Parents of children from six up want a lively toy that plays on the living-room floor. The product is a remote-controlled dancing toy robot on two legs. It travels with a visible step, swings its arms, lights up and plays tunes. It must go forwards, backwards and round corners without toppling when it starts. The head and arms can be posed by hand, hold their pose, and survive being twisted while the toy runs.

The buyer is a toy moulder with its own toolroom. Its tools may have at most one side action, and assembly is by hand at screwdriver benches, without welding. The toy is used indoors and dry, among dust and carpet lint. It must meet EN 71-1 and EN 62115; the cells are reached only with a tool, and the cover's fastener must not come away from it.

| Target | Value |
|---|---|
| Yearly volume | 100,000 |
| Size standing, arms down, feet together | at most 175 wide, 100 deep, 235 mm high |
| Mass with cells | at most 450 g |
| Supply | 4.5 V from AA cells (IEC R6, at most 14.5 x 50.5 mm) |
| Power with motion, light and sound | about 4 W |
| Speed on a smooth floor | at least 0.15 m/s |
| Handset, already in production | infrared, 38 kHz |
| Pull along a raised arm | 90 N |
| Thumb press on top of the head | 50 N |
| Fall onto a hard floor | 0.75 m |
| Works cost without cells | at most 8 US dollars |

---

**Feet that never leave the floor**

At the brief's limit the toy weighs 0.45 kg, or 4.4 N. A thumb on the head adds 50 N, so I carry 54 N, and a leaning child may put all of it on one foot.

The first choice is how it steps. If a foot is to lift, the body must lean over the other one. With the legs 65 mm apart that is 4.4 N x 32.5 mm = 143 N mm at the hip, with powered ankles and balance sensing besides. Four geared actuators would take a large share of 8 dollars. The old clockwork answer, swinging legs on one-way wheels, is cheap but cannot back up. It is also slow: a 50 mm leg swinging 10 degrees each way steps 17 mm, so 0.15 m/s would need almost nine steps a second.

So the feet roll. Each has two driven wheels at the heel, two idlers under the toe, and its own motor. Different speeds steer the toy, and pushing one foot ahead of the other makes the step. Two motors do everything, and the hips and arms just follow.

**Fifty to one inside a shoe**

A 130 motor gives about 1 mN m at 9,000 rpm. On 20 mm tyres, 0.15 m/s is 143 rpm, so the reduction may be at most 63 to 1. Laid across the shoe, the motor with its rear boss and shaft would take 36.5 mm, and there are only 35.4 mm inside. It therefore lies along the toe, and an 8-tooth pinion turns the corner into a 24-tooth crown gear.

With some speed in hand, at about 53 to 1 in all, two spur stages after that would need 4.2 to 1 each. A 42-tooth wheel of module 0.5 has a pitch radius of 10.5 mm, more than the tyre's 10, and would drag on the floor. Three stages of 10 to 26 teeth keep the largest spur gear at 13.7 mm across. The total is 3 x 2.6³ = 52.7, which gives 171 rpm and 0.18 m/s.

At 70 % efficiency each foot has 37 mN m, or 3.7 N at the tyres. Rolling drag of a tenth of the weight is only 0.44 N, so pull is no problem. Starting is. I put the centre of mass about 85 mm up and 22 mm ahead of the axle, so the toes lift at 9.81 x 22/85 = 2.5 m/s². The driver therefore chops each motor at 0.2 V / 0.51 ohm = 0.39 A. That caps a foot at 44 mN m, or 4.4 N. With the rotors' inertia I expect a start of about 2 m/s², still to be tested.

The gears are moulded acetal. Three of the five in each foot turn on 2 mm steel pins, pressed into one half of a closed ABS case. The lid must find three pins at once, and the two mouldings scatter, so its holes are 2.13 mm. The pins can then lean, and I estimate that the contact ratio may fall to about 1.15, and barely stays above 1 if all the play lies along the gears' centres. The same gearbox fits both shoes, so one set of tools makes it.

A child's hair on a bare axle would be pulled with 44 mN m / 1 mm = 44 N. The driven wheels are therefore hollow on their inner side, and a ring on the case, 12 mm across, stands 2.2 mm deep in each. Hair must pass round its lip to reach the axle; wound round the ring itself, it is pulled with 44/6 = 7.3 N. The drag of motor and gears could still keep it tight. A start takes only 0.18/2 = 0.09 s, so when a motor has stood at its current limit for 0.3 s, the controller takes it as blocked. It runs the motor back for 0.3 s, about 0.7 of a turn, and then cuts it off until a key is pressed again.

**A torso that stays over its feet**

A leg hinged at hip and ankle would let the shoe tip. A link of the same 50 mm length, 14 mm behind the leg, makes a parallelogram and keeps the sole square to the torso. Its price is wobble: the plays add up to about 0.5 mm, and 0.5/14 is 2 degrees.

The torso could still drift ahead of both feet. A rocker between the hips prevents that: when one leg goes forward, the other must go back. Its worst load comes when a child presses the toy down while both feet drive. Each hip then sees 4.4 N x 50 mm = 220 N mm. On the lever's 12.5 mm arm that is 18 N per side, so 35 N on the rocker's post. At full stride, 54 N on one foot adds 54 x 50 x sin 10° = 470 N mm, but that leg's own stop takes it before the rocker does.

Each hip journal is 11 mm across with a 6 mm bore, moulded on the leg and running in an acetal bearing that grips the pelvis wall. Its section modulus is 119 mm³, so at 74 mm above the floor it yields near 65 N sideways at the sole. That is too weak for the fall, which brings 4.4 N x 0.75 m = 3.3 J: a third of it on the side of one shoe needs 17 mm of give at 65 N, and the leg hasn't that. The whole hip, with the bearing's grip on the wall, must be strengthened and drop-tested before release, at some cost.

**Arms that a child will twist**

A third motor for the arms would cost money and add wires. Instead, each hip lever carries a fork 29 mm above the hip, which moves a pin 21 mm below the shoulder. A 10 degree stride swings the arm about 14 degrees against its leg. A rigid joint would send a child's twist straight into that fork, so the arm is driven through a rubber ring pressed on the lever. It should slip at about 0.06 N m. Similar rings hold the arm's lift, from 0 to 45 degrees, and the neck's 30 degrees each way.

**Shells, cells and wires**

Polystyrene would be cheaper, but falls call for ABS. The chest panel, crown window and eyes are smoked polycarbonate, because light must pass. The body shells' walls are 1.3 to 1.7 mm.

Where a shell parts follows from its joints. Torso and head part front from rear, through the axes of shoulders and neck, so each bearing is two half rounds that draw straight and close over their shafts. Legs and shoes part inner from outer, so that hip journals and ankle pins lie along the pull. Few pieces then need a side action.

Three AA cells make 4.5 V. They don't divide evenly between two feet, so they stand side by side in the back, which puts 69 g about 95 mm up. The board sits behind the chest panel. That leaves the head for a 36 mm speaker behind its rear wall and the infrared receiver under the crown. Nine thin leads pass through the hollow neck. The motor leads enter the legs 10 mm from the hip axis, where they flex little. Six plugs go to the board, and no two are alike.

Motors, speaker, switch, receiver, lamps, plugs, pins, rings and screws are bought. Nearly all the screws are 2.3 mm tapping screws.

**Laying the limbs in**

Gearboxes go into the shoes, and each leg closes over its shoe. Hands are closed into arms, and the head is built and wired. The torso's front half then lies face down in a nest. The legs slide in by their bearings, the arms drop into their forks, and the head's flange goes under its shelf. All six plugs are fitted while the board lies open, and the back follows with five screws. The supply leads have enough slack for the back to lie 70 mm away during repair. The battery door's screw is waisted: it leaves its brass insert but stays in the door's tapped ear.

**Against the brief**

- Size: met, at 156 x 87 x 211 mm with the feet together, against 175 x 100 x 235. A full stride opens the depth to about 104 mm.
- Mass: met by estimate, about 390 g against 450; the first build must be weighed.
- Supply: met, three R6 cells at 4.5 V. With cells of 14.5 x 50.5 mm, 14.8 apart in a well 55.9 long, 4 mm are left for each spring.
- Power: met as a rounded figure. Motors 0.7 A, sound 0.2 A and eyes 0.02 A make 4.1 W, against about 4.
- Speed: not shown yet. It is 0.18 m/s at the motors' rated 4.5 V, but the sense resistors alone take 0.35 A x 0.51 ohm = 0.18 V, and driver, fuse and cells take more. Below about 3.8 V at the motors it falls under 0.15, so the voltage left there must be worked out, and running on worn cells is to be tested.
- Step, arms, light and sound: drawn, with the feet up to 17 mm apart, arms that swing 14 degrees, lit eyes and a speaker; the controller's program and tunes aren't shown.
- Forwards and backwards: met, by two reversible motors. Corners: to be tested, since the wheels must scrub sideways, and the controller mustn't take that drag for a block.
- No toppling at the start: to be tested, since the margin is 2 against 2.5 m/s².
- Posing and twisting: head and arms can be set by hand, but an arm must be lifted 15 degrees before its hand can pass the ear; holding and slip to be tested. The neck and the arms' lift have hard stops and no clutch, so the stops' strength against a twist must be worked out.
- Handset: a 38 kHz receiver suits it; range to be tested.
- 90 N along a raised arm: not met yet, by estimate. On an arm swung up but not lifted sideways, it bends the shoulder's bearing rib with 90 N x 16 mm = 1.4 N m. I expect only about 20 N to hold across the hand, about 1.2 N m, where the stub and that rib are weakest, so both must be strengthened for the pull and then tested.
- 50 N on the head: to be tested. The seat under the crown window's end works out at 26 MPa against about 42 for ABS.
- Fall: not met yet, because of the hips. At 20 N a hand is weaker still, so the shoulder's stub and rib must be strengthened too.
- EN 71-1 and EN 62115: to be tested. The cover needs a tool and keeps its screw.
- Dust and lint: to be tested. The axles have no seals, and hair can still wind round the idlers' pins, which have no rings. The rings in the driven wheels and the run back of a blocked motor are to be tried with a tress of hair.
- Side actions: each moulding's tool has still to be laid out, to prove that one is enough.
- Assembly: met, by hand with screws, press fits, glue and solder, and no weld.
- Volume: moulded and stamped pieces suit 100,000 a year.
- Cost: not costed, and still to be worked out against the 8 dollars. Two motors, passive joints, one gearbox for both feet and common screws serve it.

**Still open**

The model that follows lacks the stronger hips and shoulders, and they hold up its release. The hip's journal, its bearing's grip on the pelvis wall, and the shoulder's stub and rib have still to be sized for the fall, the last two also for the 90 N pull. The voltage at the motors, the strength of the neck's and arms' stops, the tools' side actions and the cost have still to be worked out.

design.py (build123d, millimetres) builds the pieces and their assembly, and ends with product, the parts list, where each made piece names the folder of its shop programs. Its other words: bodies: what moves as one, the first standing still; joins: how the copies of a body hold; joints: a tree, each at 0 in the pose drawn; stops: copies that meet at the end of a range; loops: pins that close a linkage; couples: gears, screws, belts and cables; rolls: how it runs on the floor; cables: drawn only; order: each copy with the way it comes from, and how far; show: about six seconds of the product at work; along: threaded on before the wire is fixed; yearly: how many are made in a year; spec: the ratings, loads, sizes and flows of such a product; turn: leaves its place by turning; drives: what moves each axis. Part 1 of 3:

FILE: design.py
"""Remote-controlled dancing toy robot. The robot faces -y; its left side is +x."""

import math
from functools import cache

from build123d import *

# The nine-key infrared handset is a controller in a housing of its own, and is left out.

# ---------------------------------------------------------------- axes
HEAD_Z, NECK_Z = 170, 134.5
SHOULDER_Z = 124
LIFT_X, LIFT_Z = 48, 118
LEG_X, HIP_Z, ANKLE_Z = 32.5, 74, 24
PIVOT_Y, LINK_Y = -5.5, 8.5  # leg and link stand 14 apart in a parallelogram, which keeps the torso upright
HIP, ANKLE, LINK_TOP, LINK_FOOT = ((y, z) for y in (PIVOT_Y, LINK_Y) for z in (HIP_Z, ANKLE_Z))
STRIDE, NECK_TURN, LIFT = 10, 30, 45  # degrees

# ---------------------------------------------------------------- mouldings
WALL, TORSO_WALL, HEAD_WALL = 1.5, 1.7, 1.3
DRAFT, SKIN_DRAFT = 0.6, 1
PLAY, LEG_PLAY, PIN_PLAY = 0.3, 0.15, 0.1  # on the diameter of the shoulders' journals, of hips and ankles, and of the pins of links and gears
# Shells part in a plane; a half is that plane and the side on which it lies. Its places are (across, up) and a depth from the plane.
FRONT, REAR = (Plane.XZ, 1), (Plane.XZ, -1)
OUTER, INNER = (Plane.YZ, 1), (Plane.YZ, -1)
HOOD = (Plane((0, 0, 0), x_dir=(0, 0, 1), z_dir=(0, 1, 0)), -1)

# ---------------------------------------------------------------- pins in the rims, between the screws, which keep the seams flush
RIM_PIN_D, RIM_PIN_L, RIM_BOSS_D = 1.5, 1.8, 3.4
HEAD_PINS, TORSO_PINS = [(x, z) for x in (-23, 23) for z in (-31, 31.7)], [(-36.4, 103), (36.4, 103)]
ARM_PINS, FINGER_PIN, LEG_PINS, SHOE_PINS = [(71.3, 112), (51.6, 97)], (59.5, 65), [(-13.4, 55), (13.4, 55)], [(-41.4, 17), (38.6, 14.5)]
RIM_MODE = {1: Mode.ADD, -1: Mode.SUBTRACT}  # front and outer halves have the pins, the others the sockets

# ---------------------------------------------------------------- tapping screws
SCREW_D, SCREW_L, LONG_SCREW_L, SHORT_SCREW_L = 2.3, 8, 10, 6
PILOT_D, CLEAR_D, BOSS_D = 1.92, 2.6, 5
WELL_D, TUBE_D, FLOOR, SPIGOT = 5, 7.4, 1.5, 1  # a screw well, its tube and floor, and how far the boss enters the tube
SEAT = FLOOR + SPIGOT  # depth of a head whose tube ends at the seam

# ---------------------------------------------------------------- head, about its centre
HEAD_CURVE = [(0, 38), (10, 37.1), (20, 34.3), (27, 31.1), (32, 28.7), (35.8, 26.9)]  # (x, radius)
HEAD_COLLAR = [(36.1, 25.8), (38.3, 25.6), (38.6, 26.2), (46.6, 25, 2.5), (46.8, 21.7), (47.2, 21.3), (47.3, 17.9)]
HEAD_PLATES = [  # height, and half the outline on the face
    (1, [(0, 8.5), (18.5, 8.5, 13), (26.8, 23.5, 20), (26.8, 46), (0, 46)]),
    (1.6, [(0, 20.6), (13, 20.6, 10), (16.9, 33, 20), (16.9, 46), (0, 46)]),
    (2.1, [(0, 23.3), (11, 23.3, 8), (14.6, 34, 20), (14.6, 46), (0, 46)]),
]
BROW_POCKET = [(0, 10.5), (17, 10.5, 11), (22, 20, 2), (18, 29, 2), (9, 32.5, 2), (0, 32.5)]
CROWN_W, CROWN_L, CROWN_RISE = 19.5, 38, 2.7
CROWN_FOOT, CROWN_TAB = 32.2, (12.5, 4)
CROWN_SEAT_W, CROWN_SEAT_T, CROWN_SEAT_Y, CROWN_SEAT_Z = 9, 2, 16.3, CROWN_FOOT - 0.05  # a seat under each end of the window
EYE_X, EYE_Z, EYE_D = 20.5, -6, 17
EYE_BALL_R, EYE_BALL_DEPTH, EYE_OFFSET, EYE_CLOCK = 12.5, 26.2, 3.1, 153  # the dome leans with the face
EYE_FLOOR, EYE_SPREAD = 25.5, 3.4  # depth of the cup; screw and LED lie this far to each side of its centre
EAR_D, EAR_RING_X, EAR_BUTTON_D, EAR_X = 35.5, 49.8, 18.5, 52
EAR_FLANGE_X, EAR_FLANGE_D = (43.5, 45), 39.2
HEAD_ROOM = [(36, 24.3), (41.6, 23.9), (42.1, 16.5), (43.2, 16.5), (43.6, 23.7), (44.6, 23.5), (45.4, 17.95), (50, 17.95)]  # with the ear's groove
HEAD_SCREWS, HEAD_SEAT = [(x, z) for x in (-33, 33) for z in (-13, 13)], -10.5
SPEAKER_D, SPEAKER_Z, SPEAKER_SEAT, SPEAKER_BACK = 36, 1, 26.5, 20.5
CLAMP_X, CLAMP_Y, FOAM_PAD = 24.5, 19.5, (14, 7, 1.5)  # the pad is squeezed by a third
RECEIVER, RECEIVER_Z = (6.4, 7.4, 3.6), 32
NECK_D, NECK_BORE, NECK_FLANGE_D, NECK_TAB = 16, 11.5, 21, (6, 14)
SHELF_Z, NECK_RING_Z, NECK_FLANGE_Z = 131.1, 132.2, (129.3, 130.9)  # the head's post turns under a shelf of the torso
RING_BORE, RING_CORD, RING_SQUEEZE = 15, 1.5, 0.3  # friction rings

# ---------------------------------------------------------------- torso; rows are (z, half width, front depth, rear depth, fullness)
TORSO_ROWS = [(55.3, 5, 18, 17, 2.4), (57, 11, 25, 23, 2.6), (60, 18.8, 28.6, 26, 2.8), (65, 26.5, 30.2, 27, 2.8), (71, 31, 31, 27.3, 2.8),
              (78, 32.6, 31.7, 27.3, 2.8), (86, 34, 32.5, 27.3, 2.8), (94, 35.5, 33.2, 27.3, 2.8), (101, 37.6, 33.4, 27.3, 2.8), (108, 37.9, 32.8, 27.3, 2.8),
              (115, 36.5, 30.8, 27, 2.8), (122, 34.6, 28, 26, 2.8), (127, 33, 25.2, 24, 2.7), (131, 30.5, 22, 21, 2.6), (133.5, 27.3, 18.5, 18, 2.5), (NECK_Z, 23, 15, 15, 2.4)]
PELVIS_X, PELVIS_TOP = 25.5, 85.5
WAIST_LINE = [(0, 85.6), (8, 86.6), (15, 89.8), (21, 93.8), (27, 95.8), (34, 96.6), (44, 96.8)]
BELT_TOP = [(0, 83.8), (8, 84.6), (15, 87.6), (21, 91.2), (27, 92.6), (34, 93), (44, 93)]
BELT_FOOT = [(0, 80.6), (8, 81.2), (15, 83.3), (21, 86.3), (27, 86.6), (34, 86.5), (44, 86.5)]
CHEST_PANEL = [(0, 89.3), (6.6, 89.9), (12.1, 91.9), (17.1, 96.3), (20.5, 100.8), (24.5, 103.8), (28.4, 106.6), (29.4, 110.4), (28.3, 115.4), (26, 120.3), (22.3, 122.2),
               (18.3, 121.7), (15.8, 119.2), (13.6, 114.9), (10.8, 110.8), (6.5, 108.4), (0, 107.8)]
SIDE_PAD = [(31, 139), (28.6, 133, 3), (21.2, 126.8, 2), (28.8, 122.4, 8), (32.6, 112, 15), (33.4, 100.4, 2.5), (46, 99.6), (46, 139)]
COLLAR = [(0, 121), (8, 122, 20), (15, 126, 1.5), (11.4, 129.2, 2), (14.5, 133.4, 1.2), (0, 133.4)]
APRON = [(0, 58.4, 30), (10, 60.4, 20), (22.6, 68, 2), (22.6, 88), (0, 82.5)]
BELLY_PLATE = [(0, 69.5), (9.7, 69.5, 1.5), (14, 73.8, 1.5), (14.2, 85.5, 1.2), (0, 83, 20)]
APRON_RISE = 0.6
CHEST_RIVETS, BELLY_STUD = [(18, 125.6), (16.4, 129.6)], (18.6, 73.4)
PANEL_RISE, PANEL_SINK = 1.1, 0.6
PANEL_SCREWS, PANEL_SEAT = [(-21.5, 115.5), (21.5, 115.5)], 18.5
LIGHT_WINDOW = (-9, 9, 94, 104, 3)
TORSO_SCREWS, TORSO_SEAT = [(-16, 127.4), (16, 127.4), (-27.3, 92.3), (27.3, 92.3), (0, 62)], -8.5

# ---------------------------------------------------------------- battery well for three AA cells (IEC R6: 14.5 x 50.5 at most), switch and board
CELL_D, CELL_L, CELL_PITCH, CELL_Y = 14.3, 50.3, 14.8, 20.8
BAY_X, BAY_Z, BAY_FLOOR, BAY_Y = 22.5, (66.5, 122.4), 13.4, 28.2
BAY_BOX = [(0, 61.5), (12, 61.5, 3), (25.1, 64.9, 1), (25.1, 124.2, 1.5), (0, 124.2)]
DOOR_SCREW, DOOR_SEAT, DOOR_TAB_W = (0, 128.2), BAY_Y - 2, 3  # the door's ear steps down, so that the screw's head lies flush
DOOR_SCREW_D, DOOR_SCREW_PITCH, DOOR_SCREW_L, WAIST_D = 2.5, 0.45, 10, 1.8  # M2.5, threaded at its tip only
INSERT_D, INSERT_L, DOOR_FOOT = 3.5, 4, BAY_Z[0] - 1.4
INSERT_Y = DOOR_SEAT + FLOOR - DOOR_SCREW_L + INSERT_L  # the screw backs out 4.5 before its thread meets the door, and leaves the insert after 4
PLATE_T, PLATE_W, PLATE_Y, LUG_W, LUG_END = 0.4, 9.2, (BAY_FLOOR, 24.6), 3.2, 8
BARB, EMBOSS = 0.3, (2.4, 0.6)  # top diameter and height of the bosses that meet a plus pole or centre a spring
LUG_HOLE = (LUG_END - BAY_FLOOR + 1.6, 1)  # place and diameter
SPRING_D, SPRING_WIRE, SPRING_FREE = 4.6, 0.45, 8
SPRING_L = BAY_Z[1] - BAY_Z[0] - 2 * PLATE_T - EMBOSS[1] - CELL_L
SWITCH, SWITCH_Y, SWITCH_PITCH, SWITCH_TRAVEL = (29.3, 106.6), 13, 15, 3
BOARD, BOARD_T, BOARD_Y, BOARD_Z = (45, 30), 1.6, -21.6, 96
BOARD_HOLES, BOARD_CORNER = [(-16.3, -11), (16.3, -11)], 2
SERIES = {"JST XH": (2.5, 4.9, 5.75, 9.8), "JST PH": (2, 3.9, 4.5, 8), "JST ZH": (1.5, 3, 3.5, 5.5), "Molex PicoBlade": (1.25, 3, 3.2, 5.7)}  # pitch, length beyond the poles, width, height with the plug in
SOCKETS = {  # place on the board, poles, series and piece; no two are alike, so each lead fits its own only
    "J1": (0, -11, 2, "JST PH", "Two-pole plug"), "J2": (-9.8, -11, 2, "JST ZH", "Left motor plug"), "J3": (9.8, -11, 2, "Molex PicoBlade", "Right motor plug"),
    "J4": (10.5, 11, 2, "JST XH", "Speaker plug"), "J5": (0.5, 11, 4, "JST PH", "Four-pole plug"), "J6": (-10.5, 11, 3, "JST PH", "Three-pole plug"),
}

# ---------------------------------------------------------------- hip and shoulder gear, left side
HIP_D, HIP_BORE, HIP_SLEEVE_D, HIP_KEY, LEVER_X = 11, 6, 14, (8, 5), (15.5, 19)
BEARING_NOTCH, HIP_TABS, HIP_LAP = (-13.6, 11.6, 66.8, 81.6), [(-11, -3), (6, 9.5)], (1.2, 2)  # flange and tabs lap the pelvis wall by so much below and above
LINK_T, LINK_W, LINK_PIN_D, LINK_STEM_D, LINK_EYE_D, SLOT_PLAY = 3, 4.4, 3.5, 5, 6, 0.5
WIRE_HOLE, WIRE_WINDOW = (2.7, 68.2), (5, 3.8)  # the motor's plug passes the window in the leg
ROCKER_Y, ROCKER_T, ROCKER_BALL_D = -18, 3, 5
FORK_Z, FORK_PIN_D = 103, 3
SHOULDER_RIB_X, JOURNAL_D, SLEEVE_D, HUB_D = (27.5, 29.6), 8, 10.4, 9.4
STUB, STUB_X, STUB_ANGLE, STUB_NECK, STUB_EYE_D = (4, 5), (23.8, 36.3), 148, 5.6, 9.6
SHOULDER_LEVER_X, CLUTCH_X = (23.3, 25.8, SHOULDER_RIB_X[0] - 0.15), (25, 26.6)  # the lever's web is the plate of a friction clutch, which slips at about 0.06 N m
CUP, CUP_HOLE = ((29.9, 7.4), (38.4, 10.6)), ((29.75, 8.5), (39.5, 12.8))  # (x, radius) of the guard's root, and of the torso's round opening in which the guard turns
LEVER_MID, HIP_BORE_DEPTH = sum(LEVER_X) / 2, LEG_X - LEVER_X[1] - 2

# ---------------------------------------------------------------- left arm; rows are (z, inner x, outer x, depth, fullness)
GUARD_ROWS = [(30, 116, 130.4, 5.6, 2.1), (33.5, 114, 133.2, 8.4, 2.1), (37, 111.5, 134.7, 10.5, 2.2), (42, 108, 136, 12.3, 2.2), (49, 105, 136.8, 13.8, 2.3), (56, 103, 137.1, 14.5, 2.3), (63, 102, 137.3, 14.8, 2.3)]  # (x, low z, high z, ...)
GUARD_ROOT = [(29.6, 142), (32.4, 131.6, 10), (34.9, 126.6, 10), (37.4, 118.4)]  # (x, z) of the end that lies along the torso
GUARD_RIM = [(53.2, 114.4, 2.5), (57.4, 126, 20), (57.6, 142)]
GUARD_CROWN = [(27, 142), (27, 122.6), (52.1, 115.9, 2), (55.9, 126, 20), (56.1, 142)]
GUARD_RIVETS = [(40.2, 122), (44.8, 120.7), (49.4, 119.4)]
BALL_R, RING_GAP = 10.3, RING_CORD - RING_SQUEEZE
SOCKET_CONE = (8.8, 17)  # radius at the seam and half angle of the forearm's socket round the ball
FOREARM_ROWS = [(91.8, 52, 76.1, 11.7, 2.4), (93, 50.9, 77, 12.6, 2.4), (100, 48.9, 77.7, 13.3, 2.4), (107, 47.9, 76, 13, 2.3), (112, 48.4, 73.6, 12, 2.2), (116, 49.6, 70.9, 10.6, 2.1), (121, 52, 65.8, 7.6, 2), (124.6, 55, 60, 3, 2)]
CUFF_ROWS = [(88.7, 53.2, 75, 10.6, 2.4), (89.6, 52.3, 75.7, 11.4, 2.4), (93, 51.4, 76.4, 12, 2.4), (97, 52, 75.6, 11.6, 2.4)]
ELBOW_SCREW, HAND_SCREW = (65, 103), (64.5, 77.5)
WRIST, WRIST_DEPTH = (59.8, 68.8), 3.6
WRIST_FLANGE = (WRIST[0] - 2, WRIST[1] + 2, CUFF_ROWS[0][0] + WALL + 0.15)  # its ends and its underside
FOREARM_PAD = [(55.5, 95.9, 1.6), (73.6, 95.7, 2), (73.6, 105.5, 2), (55.5, 100.3, 1.6)]
HAND_ROWS = [(64.4, 60.5, 67, 6.5, 2.6), (65.4, 58.3, 69, 8.8, 2.6), (68, 57, 71.2, 10.3, 2.6), (71.5, 54.5, 73.2, 11.2, 2.5), (74.5, 51.6, 74.2, 11.5, 2.5), (78, 50.8, 74.4, 11.4, 2.5), (82, 52.4, 73.8, 10.6, 2.4), (85.5, 54.8, 72.8, 9.2, 2.3), (88.4, 56.8, 72, 7.8, 2.2)]
HAND_PAD = [(67.2, 85, 2), (66, 76, 20), (67, 67.4, 2), (79, 67.4), (79, 85)]
WRIST_BAND, FINGER_Y = (86, 88.3), 6
FINGER = dict(root=(63.6, 67.8), slope=34, length=9.2, root_r=3.2, tip_r=1.8)
THUMB = dict(root=(56, 79.2), slope=48, length=10.8, root_r=3.8, tip_r=1.5)

# ---------------------------------------------------------------- left leg and shoe, about the leg's middle plane; rows are (z, front y, rear y, depth, fullness)
KNUCKLE_ROWS = [(56, -11.6, 11.6, 10.5, 2.1), (62, -13.2, 13.2, 12.6, 2.1), (67, -14, 14, 13.8, 2.1), (72, -14.2, 14.2, 14, 2.1), (78, -12.8, 12.8, 12.3, 2.1), (81.5, -9.4, 9.4, 9, 2.1), (83.2, -4.4, 4.4, 4, 2.1)]
THIGH_ROWS = [(45, -15, 15, 13.8, 2.2), (50, -15.4, 15.4, 14.2, 2.2), (55, -15.4, 15.4, 14.6, 2.2), (59.5, -14.8, 14.8, 14.2, 2.2), (61.5, -13.8, 13.8, 13.2, 2.2)]
FLARE_ROWS = [(4, -25.4, 25.4, 24.2, 2.1), (14, -25.4, 25.4, 24.2, 2.1), (22, -25.2, 25.2, 24, 2.1), (30, -24.4, 24.4, 23, 2.1), (36, -22.9, 22.9, 21.4, 2.1), (44, -19.6, 19.6, 18, 2.1), (49.5, -15.8, 15.8, 14.5, 2.1), (53, -12, 12, 10.8, 2.1)]
LEG_FLAT, KNUCKLE_Z = 5.2, 72  # the knuckle's inner face and its middle
ARCH = [(-32, 34.6), (-21.4, 32, 8), (-15.2, 24.6, 20), (-10, 9.6, 1.5), (10.4, 9.6, 3), (15, 26, 20), (18.5, 35.4, 6), (32, 37.4), (32, 0), (-32, 0)]
RIDGE = [(-5, 12), (-8.6, 15), (-12, 23), (-15.6, 31), (-18.4, 37), (-21, 41.4), (-27, 44)]
ANKLE_BOSS_D, ANKLE_BOSS_X, ANKLE_BOSS_Z = 15, 25.8, 22  # across its face
ANKLE_PIN_D, ANKLE_HUB_D, ANKLE_HUB_X = 5.7, 8.6, (13, 18)
SHIN_PLATE = [(-7.2, 30.4, 0.8), (0, 35, 11), (7.2, 30.4, 0.8), (5.4, 46, 3), (-5.4, 46, 3)]
THIGH_PAD = [(-10.5, 50.6, 3), (10.5, 50.6, 3), (10.5, 60.2, 3), (-10.5, 60.2, 3)]
HIP_SCREW, HIP_SCREW_SEAT = (-11.7, 74.5), 4
HIP_RECESS_D, HIP_RECESS_FLARE = 7.6, 6  # round the screw's collar
SHIN_SCREWS = [(-16, 38.6), (14.6, 41.6)]
SOLE_Z = 1.1
SHOE_ROWS = [(SOLE_Z, -41.8, 38.4, 18, 3.6, 3), (2.8, -44.4, 40, 18.9, 3.6, 2.8), (6, -45.4, 40.4, 19.2, 3.6, 2.8), (12, -45.4, 40.4, 19.1, 3.6, 2.8), (17, -43.6, 39.9, 18.1, 3.5, 2.7), (21, -39.8, 38.8, 16.7, 3.3, 2.7),
             (24.5, -33, 36.8, 14.8, 3.1, 2.7), (27.5, -23.6, 33.4, 12.2, 3, 2.7), (29.7, -14.4, 28, 8.4, 3, 2.8), (30.6, -8, 21, 4.4, 3, 2.9)]  # the toe has a fullness of its own
WELT = [(-55, 3), (48, 3), (48, 16.5), (16, 16.5, 3), (12, 10.5, 1.5), (-12.6, 10.5, 1.5), (-17, 19.4, 1.5), (-27, 14.4, 30), (-55, 14.4)]  # it steps down under the leg's flap
TOE_SCREW, HEEL_SCREW, INSTEP_SCREW = (-40, 6.6), (31.6, 22.6), (-14.5, 24.4)
CASE_PILOT_D = 3.9  # the heel's boss locates the gear case

# ---------------------------------------------------------------- foot drive, the same in both shoes: 24/8 x (26/10)^3 = 52.7 to 1
MODULE, SHIFT, BACKLASH = 0.5, 0.3, 0.05  # backlash on each gear
PINION_TEETH, CROWN_TEETH, SMALL_TEETH, LARGE_TEETH = 8, 24, 10, 26
CENTRES = MODULE * (SMALL_TEETH + LARGE_TEETH) / 2
SHAFT_D, SHAFT_L, SHAFT_X, AXLE_L = 2, 14, -7.6, 26
PRESS, TYRE_STRETCH = 0.02, 0.5  # on the diameter; the knurls under gears and hubs stand 0.1 proud and are drawn plain
WHEEL_D, RIM_D, WHEEL_X = 20, 16, (9, 13)
WHEEL_WEB, HAIR_RING = 1.4, (12, 10.2, 11.2)  # diameters and end of the case's ring, which stands in the hollow wheel and keeps hair off the axle
IDLER_D, IDLER_X, IDLER_PIN_L, IDLER_PIN_X = 12, (12, 15.2), 8, 10.1
AXLE, IDLER, SECOND = (24, WHEEL_D / 2), (-21.5, IDLER_D / 2), (13.5, 11.5)  # the tips of the second pinion and the output gear pass 0.6 apart
CROWN = (SECOND[0] - CENTRES, SECOND[1])
THIRD_ANGLE = math.atan2(AXLE[1] - SECOND[1], AXLE[0] - SECOND[0]) + math.acos(math.dist(AXLE, SECOND) / 2 / CENTRES)
THIRD = (SECOND[0] + CENTRES * math.cos(THIRD_ANGLE), SECOND[1] + CENTRES * math.sin(THIRD_ANGLE))
GEAR_W, SMALL_W, OUTPUT_W, CROWN_DISC, CROWN_RING = 1.5, 3.2, 2.7, 1.2, (5.9, 6.9)
CROWN_X, SECOND_X, THIRD_X, OUTPUT_X, OUTPUT_L = 4.1, 1.2, -2, -6.7, 7.5  # each gear's flat face
CROWN_TOOTH, END_PLAY, THRUST_PLAY = 1.2, 0.15, 0.05
MOTOR_D, MOTOR_H, MOTOR_L, MOTOR_SHAFT_L, PINION_L = 20, 15, 25, 9.5, 3.5  # 130 can
MOTOR_Y = CROWN[0] - 4.2 - MOTOR_SHAFT_L
CASE_WALL, CASE_DEPTH, CASE_LUG, CASE_HUB_D = 1.2, 7.4, 1.3, 4
CASE_ROOM = [(MOTOR_Y + 1.4, 4.1, 0.5), (17.5, 4.1, 3), (20, 2.7, 3), (31.4, 2.7, 7), (31.4, 11.8, 7), (24.3, 25.4, 7), (15.4, 25.4, 5), (11.9, 18.9, 2), (MOTOR_Y + 1.4, 18.9, 0.5)]
CASE_SCREWS, CASE_SEAT = [(-5.3, 22.6), (35.1, 7.5)], 2
LID_PLAY = 0.13  # on the diameter of the gears' shafts in the lid, which takes up the scatter of both mouldings


# ================================================================ shapes that many pieces use
def tan(degrees):
    return math.tan(math.radians(degrees))


def polar(radius, degrees, centre=(0, 0)):
    return centre[0] + radius * math.cos(math.radians(degrees)), centre[1] + radius * math.sin(math.radians(degrees))


def spot(half, across, up, depth):
    plane, side = half
    return plane.from_local_coords((across, up, side * depth))


def pull(half):
    return half[0].z_dir * half[1]


def flipped(points):
    return [(-p[0], *p[1:]) for p in points]


def both(points):
    """A symmetric outline from its half, which starts and ends on the middle line."""
    return points + flipped(points[-2:0:-1])


def whole(points):
    """The same for a polygon, whose points on the middle line count only where they have a radius."""
    return [p for p in both(points) if p[0] or len(p) > 2]


def rect(a0, a1, z0, z1, radius=0):
    return [(a0, z0, radius), (a1, z0, radius), (a1, z1, radius), (a0, z1, radius)]


def grown(points, by):
    """The outline moved outward."""
    area = sum(p[0] * q[1] - q[0] * p[1] for p, q in zip(points, points[1:] + points[:1]))
    out = []
    for before, p, after in zip(points[-1:] + points, points, points[1:] + points[:1]):
        a, b = (Vector(v[1] - u[1], u[0] - v[0]).normalized() for u, v in ((before, p), (p, after)))
        shift = (a + b) * (math.copysign(1, area) * by / (1 + a.dot(b)))
        out.append((p[0] + shift.X, p[1] + shift.Y, *p[2:]))
    return out


def outline(half, points, depth, smooth=False):
    """A closed curve through the points, or a polygon whose third numbers round its corners."""
    corners = [spot(half, *p[:2], depth) for p in points]
    if smooth:
        return Wire([Edge.make_spline(corners, periodic=True)])
    turns = []
    for before, at, after, p in zip(corners[-1:] + corners, corners, corners[1:] + corners[:1], points):
        radius = p[2] if len(p) > 2 else 0
        a, b = (before - at).normalized(), (after - at).normalized()
        angle = math.radians(a.get_angle(b)) / 2
        reach = min(radius / math.tan(angle), 0.48 * (before - at).length, 0.48 * (after - at).length)
        sag = reach * (1 - math.sin(angle)) / math.cos(angle) if radius else 0
        turns.append((at + a * reach, at + (a + b).normalized() * sag, at + b * reach) if radius else (at,))
    arcs = [[Edge.make_three_point_arc(*t)] if len(t) > 1 else [] for t in turns]
    return Wire([e for arc, t, u in zip(arcs, turns, turns[1:] + turns[:1]) for e in (*arc, Edge.make_line(t[-1], u[0]))])


def slab(half, points, start, end, draft=DRAFT, smooth=False):
    """A pad, rib or pocket: the outline at depth start, narrowing by the draft toward depth end."""
    if not draft:
        return Solid.extrude(Face(outline(half, points, start, smooth)), pull(half) * (end - start))
    return Solid.make_loft([outline(half, points, start, smooth), outline(half, grown(points, -abs(end - start) * tan(draft)), end, smooth)], ruled=True)


def peg(half, at, diameter, start, end, draft=DRAFT):
    """A boss, pin or hole: that diameter at depth start, narrowing by the draft toward depth end."""
    length = abs(end - start)
    plane = Plane(spot(half, *at, start), z_dir=pull(half) * (end - start))
    return Solid.make_cone(diameter / 2, diameter / 2 - length * tan(draft), length, plane) if draft else Solid.make_cylinder(diameter / 2, length, plane)


def rod(start, end, diameter):
    way = Vector(end) - Vector(start)
    return Solid.make_cylinder(diameter / 2, way.length, Plane(start, z_dir=way))


def block(x0, x1, y0, y1, z0, z1):
    return Solid.make_box(abs(x1 - x0), abs(y1 - y0), abs(z1 - z0), Plane((min(x0, x1), min(y0, y1), min(z0, z1))))


def ball(centre, radius, axis=(0, 0, 1)):
    return Solid.make_sphere(radius, Plane(centre, z_dir=axis))


def common(a, b):
    return Part(Compound(list((a & b).solids())).wrapped)


def less(a, *others):
    return Part(Compound(list(a.cut(*others).solids())).wrapped)


def turned(points, axis, angle=360, plane=Plane.XZ):
    """A polygon of the plane, revolved."""
    return Solid.revolve(Face(outline((plane, 1), points, 0)), angle, axis)


def row_curve(rows, count=300):
    """Rows at even steps, on curves that pass through the given ones and never overshoot them."""
    steps = [math.hypot(b[0] - a[0], max(abs(v - u) for u, v in zip(a[1:4], b[1:4]))) for a, b in zip(rows, rows[1:])]
    rates = [[(v - u) / h for u, v in zip(a, b)] for a, b, h in zip(rows, rows[1:], steps)]
    slopes = [rates[0], *([2 * p * q / (p + q) if p * q > 0 else 0 for p, q in zip(a, b)] for a, b in zip(rates, rates[1:])), rates[-1]]
    out = []
    for i in range(count + 1):
        s, k = i * sum(steps) / count, 0
        while k < len(steps) - 1 and s > steps[k]:
            s, k = s - steps[k], k + 1
        t, h = s / steps[k], steps[k]
        out.append([(1 + 2 * t) * (1 - t) ** 2 * a + t * (1 - t) ** 2 * h * p + t * t * (3 - 2 * t) * b + t * t * (t - 1) * h * q for a, b, p, q in zip(rows[k], rows[k + 1], slopes[k], slopes[k + 1])])
    return out


def skin(half, rows, grow=0):
    """Half of a sculpted body, lofted through rows (up, from, to, depth, fullness); grow moves its surface outward, or inward if negative."""
    fine = row_curve(rows)
    low, high = rows[0][0], rows[-1][0]
    middle, rise = (low + high) / 2, (high - low) / 2
    curves = []
    for row in fine[::15 if len(rows) > 7 else 25]:
        level = (row[0] - middle) / rise
        up = row[0] + level * grow * (0.9 if grow > 0 else 1)
        near = [(r, math.sqrt(max(grow ** 2 - (r[0] - up) ** 2, 0))) for r in fine if abs(r[0] - up) <= abs(grow)] or [(row, abs(grow))]
        edge = lambda k, way: way * (max(way * r[k] + t for r, t in near) if grow > 0 else min(way * r[k] - t for r, t in near))
        a0, a1, depth = edge(1, -1), edge(2, 1), edge(3, 1)
        lean = depth * tan(SKIN_DRAFT)
        points = []
        for k in range(17):
            c, s = polar(1, 180 * k / 16)
            n = row[4] if c > 0 else row[-1]
            r = (abs(c) ** n + abs(s) ** n) ** (-1 / n)
            points.append(spot(half, (a0 + a1) / 2 + ((a1 - a0) / 2 - lean * r * s) * r * c, up - level * lean * r * s * 0.6, depth * r * s if 0 < k < 16 else 0))
        ways = [(spot(half, -lean, -way * level * lean * 0.6, way * depth) - spot(half, 0, 0, 0)) * (math.pi / 16) for way in (1, -1)]
        curves.append(Wire([Edge.make_spline(points, ways, parameters=list(range(17)), scale=False)]))
    surface = Shell.make_loft(curves).face()
    ends = [e for e in surface.edges() if abs((e @ 0.5).dot(pull(half))) > 0.01]
    rails = [e for e in surface.edges() if e not in ends]
    chords = [Edge.make_line(e @ 0, e @ 1) for e in ends]
    return Solid(Shell([surface, Face(Wire(rails + chords)), *(Face(Wire([e, c])) for e, c in zip(ends, chords))])).fix()


def bevelled(plate, half, size):
    """The plate with a chamfer round its outer face."""
    top = max((f for f in plate.faces() if f.normal_at().dot(pull(half)) > 0.03), key=lambda f: f.area)
    return plate.solid().chamfer(size, None, [e for e in top.edges() if (e @ 0.5).dot(pull(half)) > 0.01])


def raised(half, rows, points, height, bevel=0, smooth=False):
    """A plate that follows the skin."""
    plate = common(skin(half, rows, height), slab(half, points, -1, 45, smooth=smooth))
    return bevelled(plate, half, bevel) if bevel else plate


def sunk(half, rows, points, depth, smooth=False):
    """What a recess that follows the skin takes away."""
    return less(slab(half, points, -1, 45, -DRAFT, smooth), skin(half, rows, -depth))


def rivet(body, half, at, diameter=3.2, height=0.6):
    """A dummy rivet head on the body's surface."""
    point, normal = body.find_intersection_points(Axis(spot(half, *at, 60), -pull(half)))[0]
    radius = (diameter ** 2 / 4 + height ** 2) / (2 * height)
    return Solid.make_sphere(radius, Plane(point - normal * (radius - height), z_dir=normal), angle1=25)


def band(upper, lower, radius=14):
    """The outline between two symmetric lines."""
    line = lambda points: [(*p, radius if 0 < k < 2 * len(points) - 2 else 0) for k, p in enumerate(flipped(points[:0:-1]) + points)]
    return line(upper) + line(lower)[::-1]


def stroke(points, width, radius=12):
    """The outline of a line of that width."""
    sides = []
    for way in (1, -1):
        for k, p in enumerate(points):
            a, b = points[max(k - 1, 0)], points[min(k + 1, len(points) - 1)]
            normal = Vector(b[1] - a[1], a[0] - b[0]).normalized() * (way * width / 2)
            sides.append((p[0] + normal.X, p[1] + normal.Y, radius if 0 < k < len(points) - 1 else 0))
    return sides[:len(points)] + sides[:len(points) - 1:-1]


def arc_slot(half, centre, through, pin_d, start, end):
    """The slot that a pin sweeps over the stride: its flanks run clear of the pin, and its ends stop it."""
    radius, middle = math.dist(centre, through), math.degrees(math.atan2(through[1] - centre[1], through[0] - centre[0]))
    width, sweep = pin_d + SLOT_PLAY, STRIDE - math.degrees((SLOT_PLAY / 2 - 0.02) / radius)
    at = lambda r, angle: spot(half, *polar(r, middle + angle, centre), start)
    sides = [Edge.make_three_point_arc(*(at(r, a) for a in (-sweep, 0, sweep))) for r in (radius - width / 2, radius + width / 2)]
    tips = [spot(half, *polar(width / 2, middle + way * (sweep + 90), polar(radius, middle + way * sweep, centre)), start) for way in (-1, 1)]
    ends = [Edge.make_three_point_arc(at(radius - width / 2, a), tip, at(radius + width / 2, a)) for a, tip in zip((-sweep, sweep), tips)]
    return Solid.extrude(Face(Wire(sides + ends)), pull(half) * (end - start))


def around(centre, across, up, radius=0):
    return rect(centre[0] - across / 2, centre[0] + across / 2, centre[1] - up / 2, centre[1] + up / 2, radius)


def shoulder_cone(ends, grow=0):
    """A cone about the shoulder's axis between two (x, radius)."""
    (x0, r0), (x1, r1) = ends
    return Solid.make_cone(r0 + grow, r1 + grow, x1 - x0, Plane((x0, 0, SHOULDER_Z), x_dir=(0, 0, -1), z_dir=(1, 0, 0)))


# A screw goes down a well in one half, whose tube takes the tip of a boss of the other half. seat: the depth of its head in the first.
def tube(half, at, seat, reach=45, spigot=SPIGOT, draft=DRAFT):
    end = seat - FLOOR - spigot
    return peg(half, at, TUBE_D, end, reach, -draft)


def well(half, at, seat, spigot=SPIGOT):
    joint = seat - FLOOR
    holes = [peg(half, at, WELL_D, seat, 50, -DRAFT), peg(half, at, CLEAR_D, joint - 2, seat + 1, 0)]
    return holes + ([peg(half, at, BOSS_D + 0.15, joint, joint - spigot - 0.5, -3)] if spigot else [])


def boss(half, at, top, reach=45):
    return peg(half, at, BOSS_D, top, reach, -DRAFT)


def pilot(half, at, top, depth=7.5):
    """The hole that the screw cuts its thread in, with a lead-in."""
    return [peg(half, at, PILOT_D, top - 1, top + depth, 0.5), peg(half, at, PILOT_D + 0.7, top - 0.1, top + 0.4, 45)]


def rim_bosses(half, places):
    return [peg(half, at, RIM_BOSS_D, -1, 45, -1) for at in places]


def rim_pins(half, places):
    """Tapered pins, or the sockets that they enter."""
    if RIM_MODE[half[1]] is Mode.ADD:
        return [peg(half, at, RIM_PIN_D, 0, -RIM_PIN_L, 4) for at in places]
    return [peg(half, at, RIM_PIN_D + PIN_PLAY, 0, RIM_PIN_L + 0.2, 2) for at in places]


# ================================================================ outer bodies
def head_curve(grow):
    """The head's middle profile from end to end, moved outward."""
    points = flipped(HEAD_CURVE[:0:-1]) + HEAD_CURVE
    curve = Edge.make_spline([Vector(x, 0, r) for x, r in points])
    return [curve @ (k / 12) + (curve % (k / 12)).cross(Vector(0, 1, 0)) * grow for k in range(13)]


def head_barrel(half, grow=0, ends=None, angle=180):
    """Half a barrel about x: the middle profile, and at each end a polygon (x, radius, corner) that runs down to the axis."""
    middle = head_curve(grow)
    end = [(middle[-1].X, middle[-1].Z), *(ends or []), ((ends[-1][0] if ends else middle[-1].X), 0)]
    edges = outline(FRONT, end + flipped(end[::-1]), 0).edges()
    edges = [e for e in edges if abs((e @ 0.5).X) > 1 or (e @ 0.5).Z < 1]
    return Solid.revolve(Face(Wire([*edges, Edge.make_spline(middle)])), angle, Axis((0, 0, 0), (half[1], 0, 0)))


def under_chin(half, level):
    return slab(half, rect(-40, 40, -50, NECK_Z - HEAD_Z + level), -1, 45, -DRAFT)


@cache
def head_outside(half):
    with BuildPart() as head:
        add(head_barrel(half, 0, HEAD_COLLAR))
        for height, points in HEAD_PLATES:
            points = points if half is FRONT else [(x, max(z, 21 + 3 * height), *r) for x, z, *r in points[:2]] + [(points[2][0], 35 + height, 20)] + points[3:]  # clear of the sound holes
            add(bevelled(common(head_barrel(half, height), slab(half, whole(points), -1, 45)), half, 0.8))
        add(under_chin(half, 0.1), mode=Mode.SUBTRACT)
    return head.part


def torso_rows(half):
    return [(z, -w, w, front, n) if half is FRONT else (z, -w, w, rear, n + 0.5) for z, w, front, rear, n in TORSO_ROWS]


def hip_cutouts(half, grow=0):
    points = grown(rect(PELVIS_X, 50, 45, PELVIS_TOP, 0.8), grow)
    return [slab(half, p, -1, 45, -DRAFT) for p in (points, flipped(points))]


@cache
def torso_outside(half):
    rows = torso_rows(half)
    body = skin(half, rows)
    waist, top, foot = (line if half is FRONT else [(0, line[-1][1] + 0.3), line[-1]] for line in (WAIST_LINE, BELT_TOP, BELT_FOOT))
    with BuildPart() as torso:
        add(body)
        add(sunk(half, rows, band(waist, [(x, z - 1) for x, z in top]), 0.7), mode=Mode.SUBTRACT)
        add(raised(half, rows, band(top, foot), 1.3, 0.8))
        add([raised(half, rows, pad, 0.8, 0.6) for pad in (SIDE_PAD, flipped(SIDE_PAD))])
        if half is FRONT:
            add(raised(half, rows, whole(APRON), APRON_RISE, 0.8))
            add(raised(half, rows, whole(BELLY_PLATE), APRON_RISE + 0.5, 0.6))
            add(raised(half, rows, grown(both(CHEST_PANEL), 1.7), 0.45, smooth=True))
            add(raised(half, rows, whole(COLLAR), 0.4, 0.5))
            add([rivet(body, half, at) for at in CHEST_RIVETS + flipped(CHEST_RIVETS)])
            add([rivet(skin(half, rows, APRON_RISE), half, at, 4, 0.7) for at in (BELLY_STUD, *flipped([BELLY_STUD]))])
        else:
            add([slab(half, whole(BAY_BOX), 0, BAY_Y), slab(half, rect(-4.4, 4.4, BAY_Z[1], DOOR_SCREW[1] + 4, 3), 0, DOOR_SEAT)])
        add(hip_cutouts(half), mode=Mode.SUBTRACT)
    return torso.part


def hood_cut(points, draft=DRAFT):
    """An outline (x, z) drawn through the guard."""
    return slab(HOOD, [(z, x, *r) for x, z, *r in points], -1, 20, draft)


@cache
def guard_outside():
    """The front half of the hood, with its stepped rim and rivets."""
    crown = skin(HOOD, GUARD_ROWS, 0.5)
    with BuildPart() as guard:
        add(skin(HOOD, GUARD_ROWS))
        add(bevelled(common(crown, hood_cut(GUARD_CROWN)), HOOD, 0.35))
        add([rivet(crown, HOOD, (z, x)) for x, z in GUARD_RIVETS])
        add(hood_cut(GUARD_ROOT + GUARD_RIM), mode=Mode.INTERSECT)
    return guard.part


def shoulder_ball(half, radius):
    return Solid.make_sphere(radius, Plane((LIFT_X, 0, LIFT_Z), x_dir=(-1, 0, 0), z_dir=pull(half)), angle1=0)


def ball_socket(half, grow=0):
    return peg(half, (LIFT_X, LIFT_Z), 2 * (SOCKET_CONE[0] + grow), -1, 16, -SOCKET_CONE[1])


@cache
def arm_outside(half):
    with BuildPart() as arm:
        add(skin(half, FOREARM_ROWS))
        add(skin(half, CUFF_ROWS))
        if half is FRONT:
            add(raised(half, FOREARM_ROWS, FOREARM_PAD, 0.5, 0.7))
        add(ball_socket(half), mode=Mode.SUBTRACT)
        add(shoulder_ball(half, BALL_R))
    return arm.part


def digit(y, root, slope, length, root_r, tip_r):
    """A tapered finger with a round tip, pointing inward and down."""
    way = Vector(*polar(1, 180 + slope)).rotate(Axis.X, 90)
    lean = math.degrees(math.asin((root_r - tip_r) / length))
    tangent = polar(tip_r, lean, (0, length))
    edges = [Edge.make_line((0, 0), (root_r, 0)), Edge.make_line((root_r, 0), tangent),
             Edge.make_three_point_arc(tangent, polar(tip_r, 50, (0, length)), (0, length + tip_r)), Edge.make_line((0, length + tip_r), (0, 0))]
    side = way.cross(Vector(0, 1, 0))
    return Solid.revolve(Plane((root[0], y, root[1]), x_dir=side, z_dir=side.cross(way)) * Face(Wire(edges)), 360, Axis((root[0], y, root[1]), way))


@cache
def hand_outside(half):
    y = -half[1] * FINGER_Y
    with BuildPart() as hand:
        add(skin(half, HAND_ROWS))
        add(raised(half, HAND_ROWS, HAND_PAD, 0.6, 0.45))
        add(raised(half, HAND_ROWS, rect(50, 80, *WRIST_BAND), 0.35))
        add(digit(y, **FINGER))
        add(common(digit(0, **FINGER), slab(half, rect(40, 80, 50, 90), 0, 10, 0)))
        if half is FRONT:
            add(digit(y, **THUMB))
    return hand.part


def pelvis_scoop(grow=0):
    """The inner side of the knuckle is flat, and the thigh is scooped under the pelvis."""
    return slab(FRONT, grown([(-LEG_FLAT, 90), (-LEG_FLAT, 61.4, 2), (-17, 54.4), (-17, 90)], grow), -30, 30, 0)


def emblem(half, z, size, floor):
    """The hook and three dots that are sunk in the ankle bosses and knuckles."""
    hook = [(size * a, z + size * b) for a, b in ((0.34, -0.72), (0.3, -0.1), (0, 0.2), (-0.3, -0.2), (-0.52, -0.6))]
    dots = [peg(half, polar(0.58 * size, angle, (0, z)), 1.3, floor, floor + 4, 0) for angle in (10, 90, 170)]
    return [slab(half, stroke(hook, 1.1, 2), floor, floor + 4, 0), *dots]


@cache
def leg_outside(half):
    with BuildPart() as leg:
        add(skin(half, FLARE_ROWS))
        add(raised(half, FLARE_ROWS, stroke(RIDGE, 1.6), 0.5))
        if half is OUTER:
            add(raised(half, FLARE_ROWS, SHIN_PLATE, 0.6, 0.6))
        add(skin(half, THIGH_ROWS))
        if half is OUTER:
            add(raised(half, THIGH_ROWS, THIGH_PAD, 0.9, 0.7))
        add(skin(half, KNUCKLE_ROWS))
        add(peg(half, (0, ANKLE_BOSS_Z), ANKLE_BOSS_D, ANKLE_BOSS_X, 20.5, -35))
        add(emblem(half, ANKLE_BOSS_Z, 7.6, ANKLE_BOSS_X - 0.5), mode=Mode.SUBTRACT)
        if half is OUTER:
            add(peg(half, HIP_SCREW, TUBE_D, 0, HIP_SCREW_SEAT))
            add([less(mark, skin(half, KNUCKLE_ROWS, -0.45)) for mark in emblem(half, KNUCKLE_Z, 5, 11)], mode=Mode.SUBTRACT)
        else:
            add(peg(half, HIP_SCREW, TUBE_D, 0, LEG_FLAT + 1))
            add(pelvis_scoop(), mode=Mode.SUBTRACT)
    return leg.part


def arch(half):
    return slab(half, ARCH, -1, 30)

@cache
def shoe_outside(half):
    with BuildPart() as shoe:
        add(skin(half, SHOE_ROWS))
        add(raised(half, SHOE_ROWS, WELT, 0.6, 0.45))
        add([peg(half, (y, IDLER[1]), 2.6, 20.3, 18.5, -30) for y in (IDLER[0], AXLE[0])])
    return shoe.part


# ================================================================ head
def crown_oval(grow, low, high, draft=DRAFT):
    points = [(CROWN_W / 2 * c, CROWN_L / 2 * s) for c, s in (polar(1, a) for a in range(15, 375, 30))]
    return slab((Plane.XY, 1), grown(points, grow), low, high, draft, smooth=True)


def crown_notch():
    """The window's opening, down to the seats for its ends, and their lead-in."""
    lead_in = grown(around((0, 0), CROWN_SEAT_W + 0.4, 2 * CROWN_SEAT_Y), 0.6)
    return [crown_oval(0.15, CROWN_SEAT_Z, 50, 0), slab((Plane.XY, 1), lead_in, CROWN_SEAT_Z + 0.1, CROWN_SEAT_Z - 0.6, 45)]


def neck(half):
    """Half the hollow post on which the head turns, with the groove for its friction ring."""
    inner, outer, (low, high) = NECK_BORE / 2, NECK_D / 2, NECK_FLANGE_Z
    points = [(inner, NECK_Z + 1), (outer, NECK_Z + 1), (outer, NECK_RING_Z + 1.1), (RING_BORE / 2, NECK_RING_Z + 1), (RING_BORE / 2, NECK_RING_Z - 1), (outer, NECK_RING_Z - 1.1), (outer, high),
              (NECK_FLANGE_D / 2, high - 0.05), (NECK_FLANGE_D / 2, low + 0.1), (inner, low)]
    return turned([(r, z - HEAD_Z) for r, z in points], Axis((0, 0, 0), (0, 0, -half[1])), 180)


def neck_bore(grow=0):
    return rod((0, 0, NECK_Z - HEAD_Z - 25), (0, 0, NECK_Z - HEAD_Z + 4), NECK_BORE + 0.2 + 2 * grow)


def eye_spots(side):
    """Centre, screw and LED of the eye on that side."""
    return [(side * x, z) for x, z in (polar(r, EYE_CLOCK, (EYE_X, EYE_Z)) for r in (0, EYE_SPREAD, -EYE_SPREAD))]


def head_shell(half, inside):
    """A head half with its ear grooves, crown notch and neck; inside: what stands in it."""
    with BuildPart() as room:
        add(head_barrel(half, -HEAD_WALL, HEAD_ROOM))
        if half is FRONT:
            add(common(head_barrel(half, HEAD_PLATES[0][0] - HEAD_WALL), slab(half, whole(BROW_POCKET), 0, 45)))  # cores out the brow plate
        add(under_chin(half, 0.1 + WALL), mode=Mode.SUBTRACT)
        ledge = rect(CROWN_W / 2 + 0.5, 18, CROWN_FOOT - 1.3, CROWN_FOOT - 0.05)
        add([slab(half, points, CROWN_TAB[1] + 0.1, -1, 0.5) for points in (ledge, flipped(ledge))], mode=Mode.SUBTRACT)
        add([slab(half, grown(points, 0.05), CROWN_TAB[1] + 0.1, 25, -0.5) for points in (ledge, flipped(ledge))], mode=Mode.SUBTRACT)
        add(slab(half, around((0, CROWN_SEAT_Z), CROWN_SEAT_W, 2 * CROWN_SEAT_T), CROWN_SEAT_Y, 25, -DRAFT), mode=Mode.SUBTRACT)
        add([*inside, *rim_bosses(half, HEAD_PINS)], mode=Mode.SUBTRACT)
    with BuildPart() as shell:
        add(head_outside(half))
        add(room.part, mode=Mode.SUBTRACT)
        add(neck(half))
        add([*crown_notch(), neck_bore()], mode=Mode.SUBTRACT)
        add(rim_pins(half, HEAD_PINS), mode=RIM_MODE[half[1]])
    return shell.part


@cache
def make_head_front():
    top = -(HEAD_SEAT - FLOOR)
    tab = rect(-NECK_TAB[0] / 2, NECK_TAB[0] / 2, NECK_FLANGE_Z[0] + 0.2 - HEAD_Z, NECK_FLANGE_Z[1] - 0.15 - HEAD_Z)  # ends the neck's turn
    cups = [peg(FRONT, eye_spots(side)[0], EYE_D + 2.8, EYE_FLOOR - FLOOR, 45, -DRAFT) for side in (1, -1)]
    with BuildPart() as shell:
        add(head_shell(FRONT, [*cups, *(boss(FRONT, at, top) for at in HEAD_SCREWS)]))
        add(slab(FRONT, tab, NECK_TAB[1], NECK_D / 2 + 1, -0.5))
        add([hole for at in HEAD_SCREWS for hole in pilot(FRONT, at, top, 10.2)], mode=Mode.SUBTRACT)
        for centre, screw, led in (eye_spots(1), eye_spots(-1)):
            add([peg(FRONT, centre, EYE_D + 0.1, EYE_FLOOR, 45, -0.5), peg(FRONT, screw, CLEAR_D, 20, 27, 0), peg(FRONT, led, 3.1, 20, 27, 0)], mode=Mode.SUBTRACT)
    return shell.part


@cache
def make_head_rear():
    # With the speaker's seat, its sound holes and the screw wells
    centre, posts = (0, SPEAKER_Z), [(-CLAMP_X, SPEAKER_Z), (CLAMP_X, SPEAKER_Z)]
    seat = less(peg(REAR, centre, SPEAKER_D + 2.4, SPEAKER_SEAT - 2, 45, -1.5), peg(REAR, centre, SPEAKER_D + 0.2, SPEAKER_SEAT, 20, -1.5), peg(REAR, centre, SPEAKER_D - 0.9, 20, 46, 1.5))
    holes = [centre, *(polar(radius, 360 * k / count, centre) for radius, count in ((4.5, 6), (9, 12), (13.5, 18)) for k in range(count))]
    with BuildPart() as shell:
        add(head_shell(REAR, [seat, *(tube(REAR, at, HEAD_SEAT) for at in HEAD_SCREWS), *(boss(REAR, at, CLAMP_Y) for at in posts)]))
        add([tube(REAR, at, HEAD_SEAT, 0) for at in HEAD_SCREWS])
        add([hole for at in HEAD_SCREWS for hole in well(REAR, at, HEAD_SEAT)], mode=Mode.SUBTRACT)
        add([hole for at in posts for hole in pilot(REAR, at, CLAMP_Y, 10)], mode=Mode.SUBTRACT)
        add([peg(REAR, at, 2, 30, 42, 0) for at in holes], mode=Mode.SUBTRACT)
    return shell.part


@cache
def make_crown_window():
    width, length, height = RECEIVER
    with BuildPart() as window:
        add(common(head_barrel(FRONT, CROWN_RISE, angle=360), crown_oval(0, CROWN_FOOT, 45)))
        tabs = slab((Plane.XY, 1), rect(-CROWN_TAB[0], CROWN_TAB[0], -CROWN_TAB[1], CROWN_TAB[1], 1), CROWN_FOOT, 40)
        add(common(head_barrel(FRONT, -HEAD_WALL - 0.05, angle=360), tabs))
        room = common(head_barrel(FRONT, CROWN_RISE - WALL, angle=360), crown_oval(-WALL, CROWN_FOOT - 1, 45))
        rib = rect(width / 2 + 0.03, width / 2 + 1.2, -length / 2, length / 2)
        add(less(room, *(slab((Plane.XY, 1), p, RECEIVER_Z + 1, 45, -0.5) for p in (rib, flipped(rib)))), mode=Mode.SUBTRACT)  # ribs for the receiver
    return window.part


@cache
def make_ear():
    """Along z, with z = 0 at the back of its flange."""
    flange, ring, button = (x - EAR_FLANGE_X[0] for x in (EAR_FLANGE_X[1], EAR_RING_X, EAR_X))
    r, b = EAR_D / 2, EAR_BUTTON_D / 2
    outside = [(EAR_FLANGE_D / 2, 0), (EAR_FLANGE_D / 2, flange), (r + 0.05, flange), (r, ring - 1.1, 0.4), (r - 0.9, ring - 1), (r - 1.3, ring, 0.4), (13.8, ring, 0.4), (13.3, ring - 1.3), (b + 0.5, ring - 1.3), (b, button - 1.2), (b - 1.4, button), (0, button)]
    inside = [(0, button - WALL), (b - 1.8, button - WALL), (b - 0.9, ring - 2.8), (r - 1.7, ring - 2.8), (r - 1.6, 0)]
    with BuildPart() as ear:
        with BuildSketch(Plane.XZ):
            add(Face(outline((Plane.XY, 1), outside + inside, 0)))
        revolve(axis=Axis.Z)
    return ear.part


@cache
def make_eye():
    """Along z from the floor of its cup; the dome leans toward +x."""
    up, centre = (Plane.XY, 1), (EYE_OFFSET, 0, EYE_BALL_DEPTH - EYE_FLOOR)
    with BuildPart() as eye:
        add(common(ball(centre, EYE_BALL_R, (0, 1, 0)), peg(up, (0, 0), EYE_D, 0, 20, 0.5)))
        room = ball(centre, EYE_BALL_R - 1.3, (0, 1, 0))
        add(less(common(room, peg(up, (0, 0), EYE_D - 2.6, -1, 20)), peg(up, (EYE_SPREAD, 0), 4.4, -2, 20, -0.5)), mode=Mode.SUBTRACT)
        add(pilot(up, (EYE_SPREAD, 0), 0, 10), mode=Mode.SUBTRACT)
    return eye.part


@cache
def make_speaker_clamp():
    # A ribbed bar across the magnet
    with BuildPart() as clamp:
        with BuildSketch():
            SlotCenterToCenter(2 * CLAMP_X, 7)
            with Locations((-CLAMP_X, 0), (CLAMP_X, 0)):
                Circle(CLEAR_D / 2, mode=Mode.SUBTRACT)
        extrude(amount=FLOOR)
        with BuildSketch(Plane.XY.offset(FLOOR)):
            RectangleRounded(2 * CLAMP_X - 9, 1.2, 0.5)
        extrude(amount=1.8, taper=2)
    return clamp.part


# ================================================================ torso
def side_holes(grow=0):
    """Where the shoulder guards and the hip bearings pass the walls."""
    holes = [shoulder_cone(CUP_HOLE, grow), slab(OUTER, grown(rect(*BEARING_NOTCH, 2), grow), 23, 26.5, 0)]
    return holes + [hole.mirror(Plane.YZ) for hole in holes]


def torso_shell(half, inside):
    """A torso half with its neck bearing, shoulder bearings and hip notches; inside: what stands in it."""
    rib = rect(*SHOULDER_RIB_X, SHOULDER_Z - 7, SHOULDER_Z + 12)
    with BuildPart() as room:
        add(skin(half, torso_rows(half), -TORSO_WALL))
        add(hip_cutouts(half, TORSO_WALL), mode=Mode.SUBTRACT)
        add([slab(half, points, -0.5, 30, -0.5) for points in (rib, flipped(rib), rect(-11, 11, SHELF_Z, NECK_Z))], mode=Mode.SUBTRACT)
        add([*inside, *rim_bosses(half, TORSO_PINS)], mode=Mode.SUBTRACT)
    with BuildPart() as shell:
        add(torso_outside(half))
        add(room.part, mode=Mode.SUBTRACT)
        add([rod((0, 0, SHELF_Z), (0, 0, NECK_Z + 2), NECK_D + 0.4), rod((0, 0, SHELF_Z - 0.5), (0, 0, NECK_RING_Z + 1), RING_BORE + 2 * RING_GAP)], mode=Mode.SUBTRACT)
        add(side_holes(), mode=Mode.SUBTRACT)
        add(rim_pins(half, TORSO_PINS), mode=RIM_MODE[half[1]])
        add([rod((side * (SHOULDER_RIB_X[0] - 1), 0, SHOULDER_Z), (side * 31, 0, SHOULDER_Z), SLEEVE_D + PLAY) for side in (1, -1)], mode=Mode.SUBTRACT)
    return shell.part


@cache
def make_torso_front():
    top, holes, rests = -(TORSO_SEAT - FLOOR), *([(x, BOARD_Z + way * y) for x, y in BOARD_HOLES] for way in (1, -1))
    post, shoulder, tip = (0, HIP_Z), -ROCKER_Y + ROCKER_T / 2 + 0.15, -ROCKER_Y - ROCKER_T / 2 - 0.15
    stop_x = NECK_TAB[1] * math.sin(math.radians(NECK_TURN)) + NECK_TAB[0] / 2 * math.cos(math.radians(NECK_TURN)) + 0.05
    stop = rect(stop_x, stop_x + 2, NECK_FLANGE_Z[0] - 0.3, NECK_Z - 0.5)
    inside = [*(boss(FRONT, at, top) for at in TORSO_SCREWS), *(boss(FRONT, at, -BOARD_Y) for at in holes), *(peg(FRONT, at, TUBE_D + 0.3, PANEL_SEAT, 45, -DRAFT) for at in PANEL_SCREWS),
              peg(FRONT, post, 7, shoulder, 45, -DRAFT), peg(FRONT, post, BOSS_D, tip, shoulder + 1, 0), *(slab(FRONT, p, 8.5, 30, -0.5) for p in (stop, flipped(stop))),
              slab(FRONT, rect(-0.6, 0.6, HIP_Z - 11, HIP_Z + 6), shoulder + 1, 45, -DRAFT), *(peg(FRONT, at, 2.4, -BOARD_Y, 45, -DRAFT) for at in rests)]
    with BuildPart() as shell:
        add(torso_shell(FRONT, inside))
        add(sunk(FRONT, torso_rows(FRONT), grown(both(CHEST_PANEL), -0.1), PANEL_SINK + 0.05, smooth=True), mode=Mode.SUBTRACT)
        add(slab(FRONT, rect(*LIGHT_WINDOW), 26, 40, 0), mode=Mode.SUBTRACT)
        for at in PANEL_SCREWS:
            add([peg(FRONT, at, BOSS_D + 0.2, PANEL_SEAT + FLOOR, 40, -DRAFT), peg(FRONT, at, CLEAR_D, 15, 25, 0)], mode=Mode.SUBTRACT)
        add([hole for at in TORSO_SCREWS for hole in pilot(FRONT, at, top, 16.5 if at[1] < HIP_Z else 10.5)], mode=Mode.SUBTRACT)
        add([hole for at in holes for hole in pilot(FRONT, at, -BOARD_Y, 7.2)], mode=Mode.SUBTRACT)
        add(pilot(FRONT, post, tip, 13), mode=Mode.SUBTRACT)
    return shell.part


# Contact plates as (x of the middle, width, end of the well); the cells lie plus up, plus down, plus up from +x.
BRIDGES = [(CELL_PITCH / 2, CELL_PITCH + PLATE_W, 0), (-CELL_PITCH / 2, CELL_PITCH + PLATE_W, 1)]
TERMINALS = [(CELL_PITCH, PLATE_W, 1), (-CELL_PITCH, PLATE_W, 0)]


def bay_end(end, inward):
    """The height at that distance from the lower (0) or upper (1) end of the battery well."""
    return BAY_Z[end] + (1 - 2 * end) * inward


def door_slots(grow=0):
    return [slab(REAR, grown(rect(x - DOOR_TAB_W / 2 - 0.2, x + DOOR_TAB_W / 2 + 0.2, BAY_Z[0] - 3, BAY_Z[0] + 0.25), grow), BAY_Y - 1.6 + grow, BAY_FLOOR - 3, -0.5) for x in (-CELL_PITCH / 2, CELL_PITCH / 2)]
